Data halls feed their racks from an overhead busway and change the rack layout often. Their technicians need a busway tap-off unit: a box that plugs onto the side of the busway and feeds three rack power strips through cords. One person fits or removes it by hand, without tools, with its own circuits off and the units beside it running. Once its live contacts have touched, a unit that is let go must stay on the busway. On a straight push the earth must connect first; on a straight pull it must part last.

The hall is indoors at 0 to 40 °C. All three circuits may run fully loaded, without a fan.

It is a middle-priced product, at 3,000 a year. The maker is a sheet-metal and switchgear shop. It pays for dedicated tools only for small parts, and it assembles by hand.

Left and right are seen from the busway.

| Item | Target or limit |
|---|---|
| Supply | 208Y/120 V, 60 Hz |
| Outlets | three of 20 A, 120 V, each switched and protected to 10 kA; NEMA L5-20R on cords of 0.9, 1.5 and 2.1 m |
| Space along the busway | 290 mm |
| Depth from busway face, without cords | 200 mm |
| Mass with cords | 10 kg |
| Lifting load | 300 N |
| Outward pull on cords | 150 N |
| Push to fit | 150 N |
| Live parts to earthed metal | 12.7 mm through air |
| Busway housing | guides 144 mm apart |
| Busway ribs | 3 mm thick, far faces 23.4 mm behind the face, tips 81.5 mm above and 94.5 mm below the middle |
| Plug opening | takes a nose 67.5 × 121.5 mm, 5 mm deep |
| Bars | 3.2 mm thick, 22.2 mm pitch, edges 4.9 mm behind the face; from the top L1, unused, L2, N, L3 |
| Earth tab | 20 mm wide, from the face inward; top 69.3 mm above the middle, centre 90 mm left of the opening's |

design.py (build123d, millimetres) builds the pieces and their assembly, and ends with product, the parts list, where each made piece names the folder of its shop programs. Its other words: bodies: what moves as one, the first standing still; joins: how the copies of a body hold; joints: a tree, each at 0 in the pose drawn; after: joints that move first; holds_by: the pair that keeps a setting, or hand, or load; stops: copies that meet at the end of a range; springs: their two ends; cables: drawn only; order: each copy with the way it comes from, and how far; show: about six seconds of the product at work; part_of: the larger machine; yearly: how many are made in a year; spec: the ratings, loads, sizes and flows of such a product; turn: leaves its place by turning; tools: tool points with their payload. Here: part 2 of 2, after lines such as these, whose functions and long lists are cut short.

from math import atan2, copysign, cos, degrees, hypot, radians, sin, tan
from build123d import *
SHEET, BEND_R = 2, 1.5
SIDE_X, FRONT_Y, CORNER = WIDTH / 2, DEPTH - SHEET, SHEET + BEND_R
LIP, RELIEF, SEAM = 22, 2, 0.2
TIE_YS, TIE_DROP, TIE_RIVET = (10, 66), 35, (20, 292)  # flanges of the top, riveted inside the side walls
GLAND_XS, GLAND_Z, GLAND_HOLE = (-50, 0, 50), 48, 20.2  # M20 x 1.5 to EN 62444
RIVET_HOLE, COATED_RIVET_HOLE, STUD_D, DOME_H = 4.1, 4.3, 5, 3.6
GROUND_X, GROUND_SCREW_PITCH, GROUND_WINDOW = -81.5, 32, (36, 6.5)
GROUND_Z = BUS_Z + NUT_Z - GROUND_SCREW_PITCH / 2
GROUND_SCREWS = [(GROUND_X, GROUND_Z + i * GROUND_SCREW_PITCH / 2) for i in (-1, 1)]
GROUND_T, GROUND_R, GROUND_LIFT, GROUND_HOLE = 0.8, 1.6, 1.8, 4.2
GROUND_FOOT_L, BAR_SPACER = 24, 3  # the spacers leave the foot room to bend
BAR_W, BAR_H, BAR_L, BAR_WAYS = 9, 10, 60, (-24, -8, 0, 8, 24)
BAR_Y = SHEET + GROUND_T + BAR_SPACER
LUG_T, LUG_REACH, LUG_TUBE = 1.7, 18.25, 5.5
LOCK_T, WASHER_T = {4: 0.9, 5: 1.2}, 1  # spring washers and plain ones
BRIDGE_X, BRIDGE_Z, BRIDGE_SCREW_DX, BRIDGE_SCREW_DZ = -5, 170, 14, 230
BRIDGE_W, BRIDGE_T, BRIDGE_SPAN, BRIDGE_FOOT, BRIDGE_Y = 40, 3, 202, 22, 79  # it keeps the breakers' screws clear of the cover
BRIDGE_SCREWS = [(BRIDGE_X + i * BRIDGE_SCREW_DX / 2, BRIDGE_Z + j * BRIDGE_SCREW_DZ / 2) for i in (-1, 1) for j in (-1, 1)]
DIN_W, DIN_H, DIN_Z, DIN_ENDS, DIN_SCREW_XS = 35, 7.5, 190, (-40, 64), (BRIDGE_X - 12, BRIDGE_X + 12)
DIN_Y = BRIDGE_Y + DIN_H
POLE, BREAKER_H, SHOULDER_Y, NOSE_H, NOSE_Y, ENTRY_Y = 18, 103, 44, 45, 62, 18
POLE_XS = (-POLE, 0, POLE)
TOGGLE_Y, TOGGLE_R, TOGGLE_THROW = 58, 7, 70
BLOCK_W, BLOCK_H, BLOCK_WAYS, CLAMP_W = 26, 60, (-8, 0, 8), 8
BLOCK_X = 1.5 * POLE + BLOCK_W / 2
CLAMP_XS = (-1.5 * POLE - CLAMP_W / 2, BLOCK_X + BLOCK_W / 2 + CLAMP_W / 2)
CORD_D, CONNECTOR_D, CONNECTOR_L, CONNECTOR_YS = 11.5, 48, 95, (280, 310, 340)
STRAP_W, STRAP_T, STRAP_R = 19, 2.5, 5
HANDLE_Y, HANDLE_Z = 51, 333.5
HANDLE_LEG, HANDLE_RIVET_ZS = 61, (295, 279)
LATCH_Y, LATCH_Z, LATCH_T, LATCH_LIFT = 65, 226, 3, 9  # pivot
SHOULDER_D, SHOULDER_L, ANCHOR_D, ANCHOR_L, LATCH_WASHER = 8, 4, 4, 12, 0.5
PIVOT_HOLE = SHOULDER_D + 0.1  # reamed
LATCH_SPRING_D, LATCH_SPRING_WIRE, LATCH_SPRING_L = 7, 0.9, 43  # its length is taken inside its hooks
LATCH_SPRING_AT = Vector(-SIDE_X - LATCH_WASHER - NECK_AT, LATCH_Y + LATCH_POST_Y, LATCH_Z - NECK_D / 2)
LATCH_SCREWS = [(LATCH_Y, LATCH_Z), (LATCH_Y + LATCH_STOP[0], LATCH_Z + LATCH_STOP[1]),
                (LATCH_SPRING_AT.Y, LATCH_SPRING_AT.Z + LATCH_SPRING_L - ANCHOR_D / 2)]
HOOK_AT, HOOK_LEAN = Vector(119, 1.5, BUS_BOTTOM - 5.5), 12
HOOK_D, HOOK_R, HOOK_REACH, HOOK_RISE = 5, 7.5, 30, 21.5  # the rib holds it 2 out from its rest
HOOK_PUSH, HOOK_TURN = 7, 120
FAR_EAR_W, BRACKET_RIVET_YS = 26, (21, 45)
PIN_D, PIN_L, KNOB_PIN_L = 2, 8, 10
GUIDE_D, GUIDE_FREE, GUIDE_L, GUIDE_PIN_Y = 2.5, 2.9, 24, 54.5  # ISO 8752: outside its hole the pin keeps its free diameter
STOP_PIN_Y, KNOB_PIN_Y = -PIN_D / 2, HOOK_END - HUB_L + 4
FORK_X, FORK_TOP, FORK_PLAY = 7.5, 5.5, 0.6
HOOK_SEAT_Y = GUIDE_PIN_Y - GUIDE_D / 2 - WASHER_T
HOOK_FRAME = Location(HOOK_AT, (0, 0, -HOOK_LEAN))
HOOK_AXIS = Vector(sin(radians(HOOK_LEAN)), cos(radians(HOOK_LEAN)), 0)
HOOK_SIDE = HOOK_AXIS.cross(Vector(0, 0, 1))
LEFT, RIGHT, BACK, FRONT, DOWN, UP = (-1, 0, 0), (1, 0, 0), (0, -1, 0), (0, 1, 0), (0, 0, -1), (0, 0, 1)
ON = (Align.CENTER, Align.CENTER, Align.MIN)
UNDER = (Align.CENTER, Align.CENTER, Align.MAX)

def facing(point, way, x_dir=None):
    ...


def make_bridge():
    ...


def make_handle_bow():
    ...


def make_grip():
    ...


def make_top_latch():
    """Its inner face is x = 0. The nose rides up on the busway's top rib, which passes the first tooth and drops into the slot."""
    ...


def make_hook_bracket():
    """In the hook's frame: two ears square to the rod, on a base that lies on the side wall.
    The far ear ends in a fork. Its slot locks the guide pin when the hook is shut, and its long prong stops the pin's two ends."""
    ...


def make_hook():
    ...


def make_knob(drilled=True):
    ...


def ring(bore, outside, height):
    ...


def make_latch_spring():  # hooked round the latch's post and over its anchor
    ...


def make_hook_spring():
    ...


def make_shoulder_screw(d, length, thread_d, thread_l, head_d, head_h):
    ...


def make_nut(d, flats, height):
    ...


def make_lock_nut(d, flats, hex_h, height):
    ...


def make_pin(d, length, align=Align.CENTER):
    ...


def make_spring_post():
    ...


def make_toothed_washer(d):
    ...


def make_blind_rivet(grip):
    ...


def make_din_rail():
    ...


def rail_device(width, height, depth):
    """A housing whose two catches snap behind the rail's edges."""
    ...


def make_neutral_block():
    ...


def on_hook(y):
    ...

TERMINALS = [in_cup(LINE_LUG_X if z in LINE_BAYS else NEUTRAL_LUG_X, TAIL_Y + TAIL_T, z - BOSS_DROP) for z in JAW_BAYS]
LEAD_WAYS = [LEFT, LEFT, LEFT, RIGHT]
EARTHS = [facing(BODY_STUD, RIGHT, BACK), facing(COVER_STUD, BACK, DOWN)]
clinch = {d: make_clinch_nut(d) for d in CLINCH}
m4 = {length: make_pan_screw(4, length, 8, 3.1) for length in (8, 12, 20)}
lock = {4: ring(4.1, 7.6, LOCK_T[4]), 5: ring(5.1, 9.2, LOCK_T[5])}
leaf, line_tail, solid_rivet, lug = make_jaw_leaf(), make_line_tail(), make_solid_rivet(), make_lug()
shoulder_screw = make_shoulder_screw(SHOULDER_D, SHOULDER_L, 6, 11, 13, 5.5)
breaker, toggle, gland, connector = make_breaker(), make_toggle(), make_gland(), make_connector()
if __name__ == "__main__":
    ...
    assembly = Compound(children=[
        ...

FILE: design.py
        facing((GROUND_X, SHEET, GROUND_SCREWS[1][1]), FRONT) * make_toothed_washer(4),  # Bar washer-1
        *[facing((x, BAR_Y, z), BACK) * ring(4.3, 8, BAR_SPACER) for x, z in GROUND_SCREWS],  # Bar spacer
        *[facing((x, BAR_Y + BAR_H, z), FRONT) * lock[4] for x, z in GROUND_SCREWS],  # Bar lock washer

        *[facing((x, BAR_Y + BAR_H + LOCK_T[4], z), FRONT) * m4[20] for x, z in GROUND_SCREWS],  # Ground screw
        *[p * make_pin(STUD_D, 12, ON) for p in EARTHS],  # Earth stud
        *[p * Pos(Z=SHEET) * make_toothed_washer(5) for p in EARTHS],  # Earth washer
        *[p * Pos(Z=SHEET + GROUND_T) * lug for p in EARTHS],  # Earth terminal
        *[p * Pos(Z=SHEET + GROUND_T + LUG_T) * lock[5] for p in EARTHS],  # Earth lock washer
        *[p * Pos(Z=SHEET + GROUND_T + LUG_T + LOCK_T[5]) * make_nut(5, 8, 4.7) for p in EARTHS],  # Earth nut
        Location((BRIDGE_X, 0, BRIDGE_Z)) * make_bridge(),  # Bridge-1
        *[facing((x, SHEET + BRIDGE_T, z), FRONT) * make_toothed_washer(4) for x, z in BRIDGE_SCREWS],  # Bridge washer
        *[facing((x, SHEET + BRIDGE_T + GROUND_T, z), FRONT) * m4[12] for x, z in BRIDGE_SCREWS],  # Bridge screw
        *[facing((x, BRIDGE_Y - BRIDGE_T, DIN_Z), BACK) * clinch[4] for x in DIN_SCREW_XS],  # Bridge nut
        Location((0, DIN_Y, DIN_Z)) * make_din_rail(),  # DIN rail-1
        *[facing((x, BRIDGE_Y + 1, DIN_Z), FRONT) * m4[8] for x in DIN_SCREW_XS],  # Rail screw
        *[Location((x, DIN_Y, DIN_Z)) * breaker for x in POLE_XS],  # Breaker
        *[Location((x, DIN_Y + TOGGLE_Y, DIN_Z)) * toggle for x in POLE_XS],  # Breaker toggle
        Location((BLOCK_X, DIN_Y, DIN_Z)) * make_neutral_block(),  # Neutral block-1
        *[Location((x, DIN_Y, DIN_Z)) * rail_device(CLAMP_W, 45, 28) for x in CLAMP_XS],  # End clamp
        *[facing((x, FRONT_Y, GLAND_Z), FRONT, RIGHT) * gland for x in GLAND_XS],  # Cable gland
        *[facing((x, FRONT_Y - SHEET, GLAND_Z), BACK) * make_nut(20, 26, 6) for x in GLAND_XS],  # Gland locknut
        *[facing((x, y, CONNECTOR_D / 2), FRONT) * connector for x, y in zip(GLAND_XS, CONNECTOR_YS)],  # Connector
        Location((0, HANDLE_Y, HANDLE_Z)) * make_handle_bow(),  # Handle bow-1
        Location((0, HANDLE_Y, HANDLE_Z)) * make_grip(),  # Grip-1
        *[facing((i * (SIDE_X + STRAP_T), HANDLE_Y, z), (i, 0, 0)) * make_blind_rivet(2 * SHEET + SEAM + STRAP_T) for i in (-1, 1) for z in HANDLE_RIVET_ZS],  # Handle rivet
        *[facing((i * SIDE_X, *TIE_RIVET), (i, 0, 0)) * make_blind_rivet(2 * SHEET + SEAM) for i in (-1, 1)],  # Corner rivet
        Location((-SIDE_X - LATCH_WASHER, LATCH_Y, LATCH_Z)) * make_top_latch(),  # Top latch-1
        facing((-SIDE_X - LATCH_WASHER, LATCH_SPRING_AT.Y, LATCH_Z), LEFT) * make_spring_post(),  # Spring post-1
        *[facing((-SIDE_X, y, z), LEFT) * shoulder_screw for y, z in LATCH_SCREWS[:2]],  # Shoulder screw
        facing((-SIDE_X, *LATCH_SCREWS[2]), LEFT) * make_shoulder_screw(ANCHOR_D, ANCHOR_L, 3, 7, 7, 3),  # Spring anchor-1
        *[facing((-SIDE_X, y, z), LEFT) * ring(PIVOT_HOLE, 14, LATCH_WASHER) for y, z in LATCH_SCREWS[:2]],  # Latch washer
        *[facing((SHEET - SIDE_X, y, z), RIGHT) * make_lock_nut(6, 10, 5.2, 7) for y, z in LATCH_SCREWS[:2]],  # Lock nut
        facing((SHEET - SIDE_X, *LATCH_SCREWS[2]), RIGHT) * make_lock_nut(3, 5.5, 2.4, 4),  # Anchor nut-1
        Location(LATCH_SPRING_AT) * make_latch_spring(),  # Latch spring-1
        HOOK_FRAME * make_hook_bracket(),  # Hook bracket-1
        *[facing((SIDE_X - SHEET, y, HOOK_AT.Z), LEFT) * make_blind_rivet(2 * SHEET) for y in BRACKET_RIVET_YS],  # Bracket rivet
        HOOK_FRAME * make_hook(),  # Hook-1
        HOOK_FRAME * make_knob(),  # Knob-1
        facing(on_hook(SHEET), HOOK_AXIS) * make_hook_spring(),  # Hook spring-1
        facing(on_hook(HOOK_SEAT_Y), HOOK_AXIS) * ring(5.3, 10, WASHER_T),  # Seat washer-1
        facing(on_hook(STOP_PIN_Y), HOOK_SIDE) * make_pin(PIN_D, PIN_L),  # Cross pin-1
        facing(on_hook(GUIDE_PIN_Y) + HOOK_SIDE * (FORK_X + SHEET), HOOK_SIDE) * make_pin(GUIDE_D, GUIDE_L, UNDER),  # Guide pin-1
        facing(on_hook(KNOB_PIN_Y), HOOK_SIDE) * make_pin(PIN_D, KNOB_PIN_L),  # Knob pin-1
    ])


def copies(name, count):
    return [f"{name}-{n + 1}" for n in range(count)]


def put(names, way, travel):
    return {"put": names if isinstance(names, list) else [names], "from": way, "travel": travel}


def wire(d, colour, *through):
    return {"d": d, "finish": colour, "through": [["box", point, way] for point, way in through]}

def wiring():
    """Leads from the jaws to breakers and neutral block, earth bonds, and the three cords with their cores."""
    entry_y, bar_y = DIN_Y + ENTRY_Y, BAR_Y + BAR_H / 2
    tops = [(x, entry_y, DIN_Z + BREAKER_H / 2 - 8) for x in POLE_XS] + [(BLOCK_X, entry_y, DIN_Z + BLOCK_H / 2 - 8)]
    cables = []
    for lug, way, top, x, colour in zip(TERMINALS, LEAD_WAYS, tops, (-56, -62, -68, 82), ("black", "red", "blue", "white")):
        start, end = lug + (0, LUG_TUBE / 2, 0), Vector(top)
        cables.append(wire(3.7, f"{colour} plastic", (start + Vector(way) * (LUG_REACH - 5), way), (start + Vector(way) * 30, way),
                           ((x, 62, start.Z + 8), FRONT), ((x, entry_y, end.Z + 8), UP), (end + (0, 0, 20), DOWN), (end, DOWN)))
    to_bar = [[((GROUND_X + 26, bar_y + 18, GROUND_Z + z), BACK), ((GROUND_X + 10, bar_y, GROUND_Z + z), LEFT), ((GROUND_X, bar_y, GROUND_Z + z), LEFT)] for z in BAR_WAYS]
    for stud, ending in zip(EARTHS, to_bar[3:]):  # drawn without the slack that lets the cover off
        start, way = (stud * Pos(LUG_REACH - 5, 0, SHEET + GROUND_T + LUG_TUBE / 2)).position, stud.x_axis.direction
        cables.append(wire(3.3, "green plastic", (start, way), (start + way * 12, way), *ending))
    for n, (x, y, pole, neutral) in enumerate(zip(GLAND_XS, CONNECTOR_YS, POLE_XS, BLOCK_WAYS)):
        inside = Vector(x, FRONT_Y - 20, GLAND_Z)
        cables += [  # the cords, 0.9, 1.5 and 2.1 m long, are drawn short
            wire(CORD_D, "black rubber", (inside, FRONT), ((x, FRONT_Y + 42, GLAND_Z), FRONT), ((x, y - 5, CONNECTOR_D / 2), FRONT), ((x, y + 6, CONNECTOR_D / 2), FRONT)),
            wire(3.3, "black plastic", (inside + (0, 0, 2.5), BACK), ((pole, entry_y, DIN_Z - BREAKER_H / 2 - 8), UP), ((pole, entry_y, DIN_Z - BREAKER_H / 2 + 8), UP)),
            wire(3.3, "white plastic", (inside + (2.2, 0, -1.3), BACK), ((BLOCK_X + neutral, entry_y, DIN_Z - BLOCK_H / 2 - 30), UP), ((BLOCK_X + neutral, entry_y, DIN_Z - BLOCK_H / 2 + 8), UP)),
            wire(3.3, "green plastic", (inside + (-2.2, 0, -1.3), BACK), ((-88 + 5 * n, 98, 105), UP), ((-88 + 5 * n, 70, 190), UP), *to_bar[n])]
    return cables


def jaw(n, tail_name):
    """Steps that rivet a jaw, pass it through its port and slide it into its slot."""
    return [{"group": f"jaw {n}", "steps": [
                {"put": [tail_name]}, put(f"Terminal nut-{n}", BACK, 4), put(f"Jaw leaf-{2 * n - 1}", UP, 10),
                put(f"Jaw leaf-{2 * n}", DOWN, 10), put(f"Jaw rivet-{n}", UP, 10)]},
            {"put": [f"@jaw {n}"], "path": [[12.2, 0, 0], [0, 0, -1.4], [0, 5.7, 0], [0, 0, -2.5], [0, 4, 0], [0, 0, -1.9], [0, 45, 0]]}]


POWDER = "#3b3b3d paint"
BLACK = "blackened steel"  # black zinc plate on soft steel, black oxide on hard
CONTACT = "brass"  # silver plate under a yellow anti-tarnish film
TAILS = [*copies("Line tail", 3), "Neutral tail-1"]
BREAKER = "circuit breaker, 1 pole, 20 A, 120 V, 10 kA, UL 489, for 35 mm rail"
GLAND = "cable gland M20 x 1.5 with saddle clamp, cable 7 to 13 mm, nylon, anchorage type B"
LUG = {"bought": "bare ring terminal 6 mm2, M5", "material": "copper, tinned", "finish": "tin", "grams": 2.2}
BLIND_RIVET = {"material": "mild steel", "finish": BLACK, "grams": 1.4, "set": True}
WASHER = {"material": "spring steel", "finish": "zinc steel"}
HOOK_PIN_COPIES = ["Cross pin-1", "Guide pin-1", "Knob pin-1"]
CLIPPED = [*copies("Breaker", 3), "Neutral block-1", *copies("End clamp", 2)]


def made(folder, material, finish, **more):
    return {"folder": folder, "material": material, "finish": finish, **more}


def thread(male, d, pitch, z0, z1):
    return [{"male": male, "d": d, "pitch": pitch, "from": [0, 0, z0], "to": [0, 0, z1]}]


product = {
    "name": "Busway tap-off unit, 3 x 20 A",
    "yearly": 3000,
    "pieces": {
        "Body": made("body", "steel DC01", POWDER),
        "Back plate": made("back_plate", "steel DC01", POWDER),
        "Upper rail": made("upper_rail", "steel DC01", POWDER),
        "Lower rail": made("lower_rail", "steel DC01", POWDER),
        "Bottom plate": made("bottom_plate", "steel DC01", POWDER),
        "Key rod": made("key_rod", "stainless steel 304", "stainless steel"),
        "Front cover": made("front_cover", "steel DC01", POWDER),  # printed: top first on, bottom first off
        "Bridge": made("bridge", "steel DC01", "zinc steel"),
        "Insulator": made("insulator", "PA6-GF30 V0", "black plastic"),
        "Insulator cap": made("insulator_cap", "PA6-GF30 V0", "black plastic"),
        "Jaw leaf": made("jaw_leaf", "phosphor bronze", CONTACT),
        "Line tail": made("line_tail", "copper", CONTACT),
        "Neutral tail": made("neutral_tail", "copper", CONTACT),
        "Ground spring": made("ground_spring", "phosphor bronze", "dark grey metal", flexible=True),  # CuSn4, as good as 4 mm2 of copper at its neck; black nickel plate
        "Handle bow": made("handle_bow", "alloy steel 42CrMo4", "zinc steel"),  # bent soft, then hardened and tempered
        "Grip": made("grip", "TPE", "#1f9a35 plastic"),
        "Top latch": made("top_latch", "mild steel S235", BLACK),
        "Latch spring": made("latch_spring", "stainless steel 304", "stainless steel"),
        "Hook bracket": made("hook_bracket", "mild steel S235", POWDER),
        "Hook": made("hook", "structural steel S355", BLACK),
        "Knob": made("knob", "PA6-GF30", "black plastic"),
        "Hook spring": made("hook_spring", "spring steel", BLACK),
        "Dome screw": {"bought": "six-lobe truss head screw M6x10", "material": "steel", "finish": BLACK, "grams": 4.1, "threads": thread(True, 6, 1, 0, -10)},
        "Body nut": {"bought": "CLINCH M6"},
        "Plate nut": {"bought": "CLINCH M4", "finish": POWDER},  # coated with the plate, threads masked
        **{name: {"bought": "CLINCH M4"} for name in ("Cover nut", "Bottom nut", "Bridge nut")},
        "Terminal nut": {"bought": "CLINCH M5"},
        **{name: {"bought": "ISO7045 M4x8", "finish": BLACK} for name in ("Cover screw", "Bottom screw", "Insulator screw", "Rail screw")},
        "Bridge screw": {"bought": "ISO7045 M4x12", "finish": BLACK},
        "Ground screw": {"bought": "ISO7045 M4x20", "finish": BLACK},
        "Terminal screw": {"bought": "ISO7045 M5x10"},
        "Cap screw": {"bought": "TAPPING 3.5x13"},
        "Jaw rivet": {"bought": "RIVET 4x4", "material": "copper", "finish": CONTACT},  # as set, through a grip of 4; its blank is 4 x 10
        "Ring terminal": LUG,
        "Earth terminal": LUG,
        "Earth stud": {"bought": "STUD M5x12"},
        "Earth nut": {"bought": "ISO4032 M5"},
        "Earth washer": {"bought": "toothed lock washer DIN 6797 A M5", "grams": 0.3, **WASHER},
        **{name: {"bought": "toothed lock washer DIN 6797 A M4", "grams": 0.2, **WASHER} for name in ("Bar washer", "Bottom washer", "Bridge washer")},
        **{name: {"bought": "spring lock washer M5, DIN 127 B, 5.1 x 9.2 x 1.2", "grams": 0.36, **WASHER} for name in ("Terminal lock washer", "Earth lock washer")},
        "Bar lock washer": {"bought": "spring lock washer M4, DIN 127 B, 4.1 x 7.6 x 0.9", "grams": 0.2, **WASHER},
        "Insulator washer": {"bought": "large washer ISO7093 M4, 12 x 1, zinc steel", "material": "mild steel", "finish": "zinc steel", "grams": 0.8},
        "Bar spacer": {"bought": "round spacer M4 x 3, plain, outside 8", "material": "brass", "finish": "tin", "grams": 0.9},
        "Ground bar": {"bought": "earth terminal bar, 5 ways, 6 mm2", "material": "brass", "finish": "tin", "grams": 42},
        "DIN rail": {"bought": "top-hat rail EN 60715 35 x 7.5, 104 long", "material": "steel", "finish": "zinc steel", "grams": 36},
        "Breaker": {"bought": BREAKER, "material": "PA6-GF30 V0", "finish": "light grey plastic", "grams": 130},
        "Breaker toggle": {"bought": BREAKER, "material": "PA6-GF30 V0", "finish": "black plastic", "grams": 3},
        "Neutral block": {"bought": "neutral terminal block, 4 ways, 10 mm2, 600 V, 60 A, for 35 mm rail", "material": "PA6 V0", "finish": "blue plastic", "grams": 70},
        "End clamp": {"bought": "end clamp for 35 mm rail", "material": "PA6 V0", "finish": "grey plastic", "grams": 10},
        "Cable gland": {"bought": GLAND, "material": "PA6", "finish": "black plastic", "grams": 22, "threads": thread(True, 20, 1.5, 0, -9)},
        "Gland locknut": {"bought": "gland locknut M20 x 1.5, nylon", "material": "PA6", "finish": "black plastic", "grams": 2, "threads": thread(False, 20, 1.5, 0, 6)},
        "Connector": {"bought": "locking connector NEMA L5-20R, 125 V 20 A, on cord SJOOW 12/3", "material": "PA6", "finish": "black plastic", "grams": 580},  # with a cord of the mean length
        "Handle rivet": {"bought": "steel blind rivet 4 x 12, dome, zinc steel, grip 6.5 to 8.5", **BLIND_RIVET},
        **{name: {"bought": "steel blind rivet 4 x 8, dome, zinc steel, grip 2.5 to 4.5", **BLIND_RIVET} for name in ("Bracket rivet", "Corner rivet")},
        "Shoulder screw": {"bought": "short shoulder screw 8 x 4, M6, 12.9", "material": "alloy steel 12.9", "finish": BLACK, "grams": 8.7, "threads": thread(True, 6, 1, -2, -11)},
        "Spring anchor": {"bought": "shoulder screw 4 x 12, M3, 12.9", "material": "alloy steel 12.9", "finish": BLACK, "grams": 2.3, "threads": thread(True, 3, 0.5, -1.5, -7)},
        "Spring post": {"bought": "grooved pin with neck DIN 1469 C 4 x 10", "material": "steel", "finish": BLACK, "grams": 0.9},
        "Latch washer": {"bought": "shim ring 8 x 14 x 0.5, steel, DIN 988", "material": "steel", "finish": "steel", "grams": 0.4},
        "Lock nut": {"bought": "ISO7040 M6"},
        "Anchor nut": {"bought": "ISO10511 M3"},
        "Seat washer": {"bought": "ISO7089 M5", "finish": BLACK},
        "Cross pin": {"bought": "slotted spring pin ISO 8752 2 x 8", "material": "spring steel", "finish": BLACK, "grams": 0.12},
        "Guide pin": {"bought": "slotted spring pin ISO 8752 2.5 x 24", "material": "spring steel", "finish": BLACK, "grams": 0.55},
        "Knob pin": {"bought": "slotted spring pin ISO 8752 2 x 10", "material": "spring steel", "finish": BLACK, "grams": 0.15},
    },
    "bodies": {
        "box": ["Body-1"],
        "top latch": ["Top latch-1", "Spring post-1"],
        "hook": ["Hook-1", "Knob-1", *HOOK_PIN_COPIES, "Seat washer-1"],
        **{f"toggle {n}": [f"Breaker toggle-{n}"] for n in (1, 2, 3)},
    },
    "joins": [
        ["Upper rail-1", "Back plate-1", "weld"], ["Lower rail-1", "Back plate-1", "weld"],  # spot welds, in a jig set from the jaw window
        ["Key rod-1", "Bottom plate-1", "weld"],  # TIG stitches from inside; the rod is masked for the coat
        ["Grip-1", "Handle bow-1", "overmould"],
        *[[nut, "Body-1", "press"] for nut in copies("Body nut", 7) + copies("Cover nut", 4) + ["Earth stud-1"]],
        *[[nut, "Back plate-1", "press"] for nut in copies("Plate nut", 9)],
        *[[nut, "Bottom plate-1", "press"] for nut in copies("Bottom nut", 2)],
        *[[nut, "Bridge-1", "press"] for nut in copies("Bridge nut", 2)],
        *[[nut, name, "press"] for nut, name in zip(copies("Terminal nut", 4), TAILS)],
        ["Earth stud-2", "Front cover-1", "press"],
        *[[pin, "Hook-1", "press"] for pin in HOOK_PIN_COPIES],
        ["Spring post-1", "Top latch-1", "press"],
        *[[device, "DIN rail-1", "snap"] for device in CLIPPED],
    ],
    "joints": [
        {"name": "latch", "type": "hinge", "on": "box", "moves": "top latch", "at": [-SIDE_X - LATCH_WASHER - LATCH_T / 2, LATCH_Y, LATCH_Z], "axis": LEFT, "range": [0, LATCH_LIFT]},
        {"name": "hook", "type": "turn-slide", "on": "box", "moves": "hook", "at": HOOK_AT, "axis": -HOOK_AXIS,
         "range": {"slide": [0, HOOK_PUSH], "turn": [0, HOOK_TURN]}, "after": {"hook.slide": HOOK_PUSH}, "holds_by": ["Guide pin-1", "Hook bracket-1"]},
        *[{"name": f"breaker {n}", "type": "hinge", "on": "box", "moves": f"toggle {n}", "at": [x, DIN_Y + TOGGLE_Y, DIN_Z], "axis": RIGHT,
           "range": [0, TOGGLE_THROW], "holds_by": [f"Breaker toggle-{n}", f"Breaker-{n}"]} for n, x in enumerate(POLE_XS, 1)],
    ],
    "stops": [
        *[{"joint": "latch", "at": angle, "between": ["Top latch-1", "Shoulder screw-2"]} for angle in (0, LATCH_LIFT)],
        {"joint": "hook.slide", "at": 0, "between": ["Cross pin-1", "Hook bracket-1"]},
        {"joint": "hook.slide", "at": HOOK_PUSH, "between": ["Knob-1", "Hook bracket-1"]},
        *[{"joint": "hook.turn", "at": angle, "between": ["Guide pin-1", "Hook bracket-1"]} for angle in (0, HOOK_TURN)],
    ],
    "springs": [
        {"copy": "Latch spring-1", "from": ["top latch", LATCH_SPRING_AT], "to": ["box", LATCH_SPRING_AT + (0, 0, LATCH_SPRING_L)]},
        {"copy": "Hook spring-1", "from": ["box", on_hook(SHEET)], "to": ["hook", on_hook(HOOK_SEAT_Y)]},
    ],
    "cables": wiring(),
    "order": [
        {"put": ["Body-1"]},
        *[{"put": copies("Body nut", 7)[some], "path": [[0, 6, 0], Vector(way) * 30, [0, -30, 0]]}
          for some, way in ((slice(2), DOWN), (slice(2, 5), LEFT), (slice(5, 7), RIGHT))],
        put(copies("Cover nut", 4), BACK, 6), put("Earth stud-1", LEFT, 20),
        put("Earth washer-1", RIGHT, 16), put("Earth terminal-1", RIGHT, 16), put("Earth lock washer-1", RIGHT, 16), put("Earth nut-1", RIGHT, 16),
        {"group": "handle", "steps": [{"put": ["Handle bow-1"]}, put("Grip-1", UP, 15)]}, put("@handle", UP, 40),  # the grip is moulded in place
        put(["Handle rivet-1", "Handle rivet-2", "Corner rivet-1"], LEFT, 15), put(["Handle rivet-3", "Handle rivet-4", "Corner rivet-2"], RIGHT, 15),
        {"group": "lower hook", "steps": [
            {"put": ["Hook bracket-1"]}, put("Hook spring-1", UP, 20), put("Seat washer-1", UP, 20),
            {"group": "rod", "steps": [{"put": ["Hook-1"]}, put("Cross pin-1", HOOK_SIDE, 10)]}, put("@rod", -HOOK_AXIS, 85),
            put("Guide pin-1", HOOK_SIDE, 30),  # a forked tool holds the spring back
            put("Knob-1", HOOK_AXIS, 15), put("Knob pin-1", HOOK_SIDE, 15)]},
        put("@lower hook", RIGHT, 10), put(copies("Bracket rivet", 2), LEFT, 15),
        {"group": "latch", "steps": [{"put": ["Top latch-1"]}, put("Spring post-1", LEFT, 10)]},
        put(copies("Latch washer", 2), LEFT, 10), put("@latch", LEFT, 10), put(copies("Shoulder screw", 2), LEFT, 20),
        put("Latch spring-1", LEFT, 15), put("Spring anchor-1", LEFT, 20), put([*copies("Lock nut", 2), "Anchor nut-1"], RIGHT, 12),
        put(copies("Cable gland", 3), FRONT, 15), put(copies("Gland locknut", 3), BACK, 12),
        {"group": "back", "steps": [
            {"put": ["Back plate-1"]}, put(copies("Plate nut", 9), BACK, 6), put(["Upper rail-1", "Lower rail-1"], BACK, 10),
            {"group": "contacts", "steps": [
                {"put": ["Insulator-1"]}, *[step for n, name in enumerate(TAILS, 1) for step in jaw(n, name)],
                put(copies("Ring terminal", 4), FRONT, 12), put(copies("Terminal lock washer", 4), FRONT, 12), put(copies("Terminal screw", 4), FRONT, 15),
                put("Insulator cap-1", FRONT, 20), put(copies("Cap screw", 2), FRONT, 20)]},
            put("@contacts", FRONT, 30), put(copies("Insulator washer", 3), FRONT, 12), put(copies("Insulator screw", 3), FRONT, 12),
            {"put": ["Ground spring-1"], "path": [[0, 0, -1], [0, 12, 0], [0, 0, -2], [0, 15, 0]]},  # tilted through its window
            put("Bar washer-1", FRONT, 5), put(copies("Bar spacer", 2), FRONT, 5), put("Ground bar-1", FRONT, 10),
            put(copies("Bar lock washer", 2), FRONT, 5), put(copies("Ground screw", 2), FRONT, 25),
            {"group": "bridge", "steps": [
                {"put": ["Bridge-1"]}, put(copies("Bridge nut", 2), BACK, 6), put("DIN rail-1", FRONT, 10), put(copies("Rail screw", 2), FRONT, 15)]},
            put("@bridge", FRONT, 40), put(copies("Bridge washer", 4), FRONT, 5), put(copies("Bridge screw", 4), FRONT, 15)]},
        put("@back", BACK, 100), put(copies("Dome screw", 7), BACK, 15),
        *[put([f"Breaker-{n}", f"Breaker toggle-{n}"], FRONT, 60) for n in (1, 2, 3)],
        put("Neutral block-1", FRONT, 60), put(copies("End clamp", 2), FRONT, 60), put(copies("Connector", 3), FRONT, 20),
        {"group": "bottom", "steps": [{"put": ["Bottom plate-1"]}, put("Key rod-1", UP, 10), put(copies("Bottom nut", 2), BACK, 6)]},
        put("@bottom", BACK, 145), put(copies("Bottom washer", 2), FRONT, 5), put(copies("Bottom screw", 2), FRONT, 12),
        {"group": "cover", "steps": [
            {"put": ["Front cover-1"]}, put("Earth stud-2", FRONT, 20), put("Earth washer-2", BACK, 16),
            put("Earth terminal-2", BACK, 16), put("Earth lock washer-2", BACK, 16), put("Earth nut-2", BACK, 16)]},
        put("@cover", FRONT, 45), put(copies("Cover screw", 4), FRONT, 12),
    ],
    "show": [
        {"move": {"hook.slide": HOOK_PUSH}, "seconds": 0.4},
        {"move": {"hook.turn": HOOK_TURN}, "seconds": 0.8},
        {"move": {"hook.slide": 0}, "seconds": 0.3},
        {"move": {"latch": LATCH_LIFT}, "seconds": 0.8},
        {"move": {"latch": 0}, "seconds": 0.4},
        {"move": {"hook.slide": HOOK_PUSH}, "seconds": 0.4},
        {"move": {"hook.turn": 0}, "seconds": 0.8},
        {"move": {"hook.slide": 0}, "seconds": 0.3},
        *[{"move": {f"breaker {n}": TOGGLE_THROW}, "seconds": 0.6} for n in (1, 2, 3)],
    ],
    "part_of": "busway",
    "spec": {
        "volts": 120, "watts": 12, "ip": 20,  # each phase of 208Y/120 V; it passes 3 x 2400 W and loses 12
        "amps": {**{name: 20 for name in TAILS}, **{name: 10 for name in copies("Jaw leaf", 8)}},
        "mates": [["Connector-1", "NEMA L5-20R"]],  # the busway's face has its maker's own sizes
        "swap": {"pull": FRONT, "grip": "Grip-1", "release": "latch", "tools": False},  # the hook is pushed and turned open first
        "loads": [{"on": "Handle bow-1", "newtons": 300, "way": UP}, {"on": "Upper rail-1", "newtons": 105, "way": UP},
                  {"on": "Hook-1", "newtons": 150, "way": BACK, "at": on_hook(HOOK_D / 2 - HOOK_REACH) + (0, 0, 12)}],  # a pull on the cords
    },
}
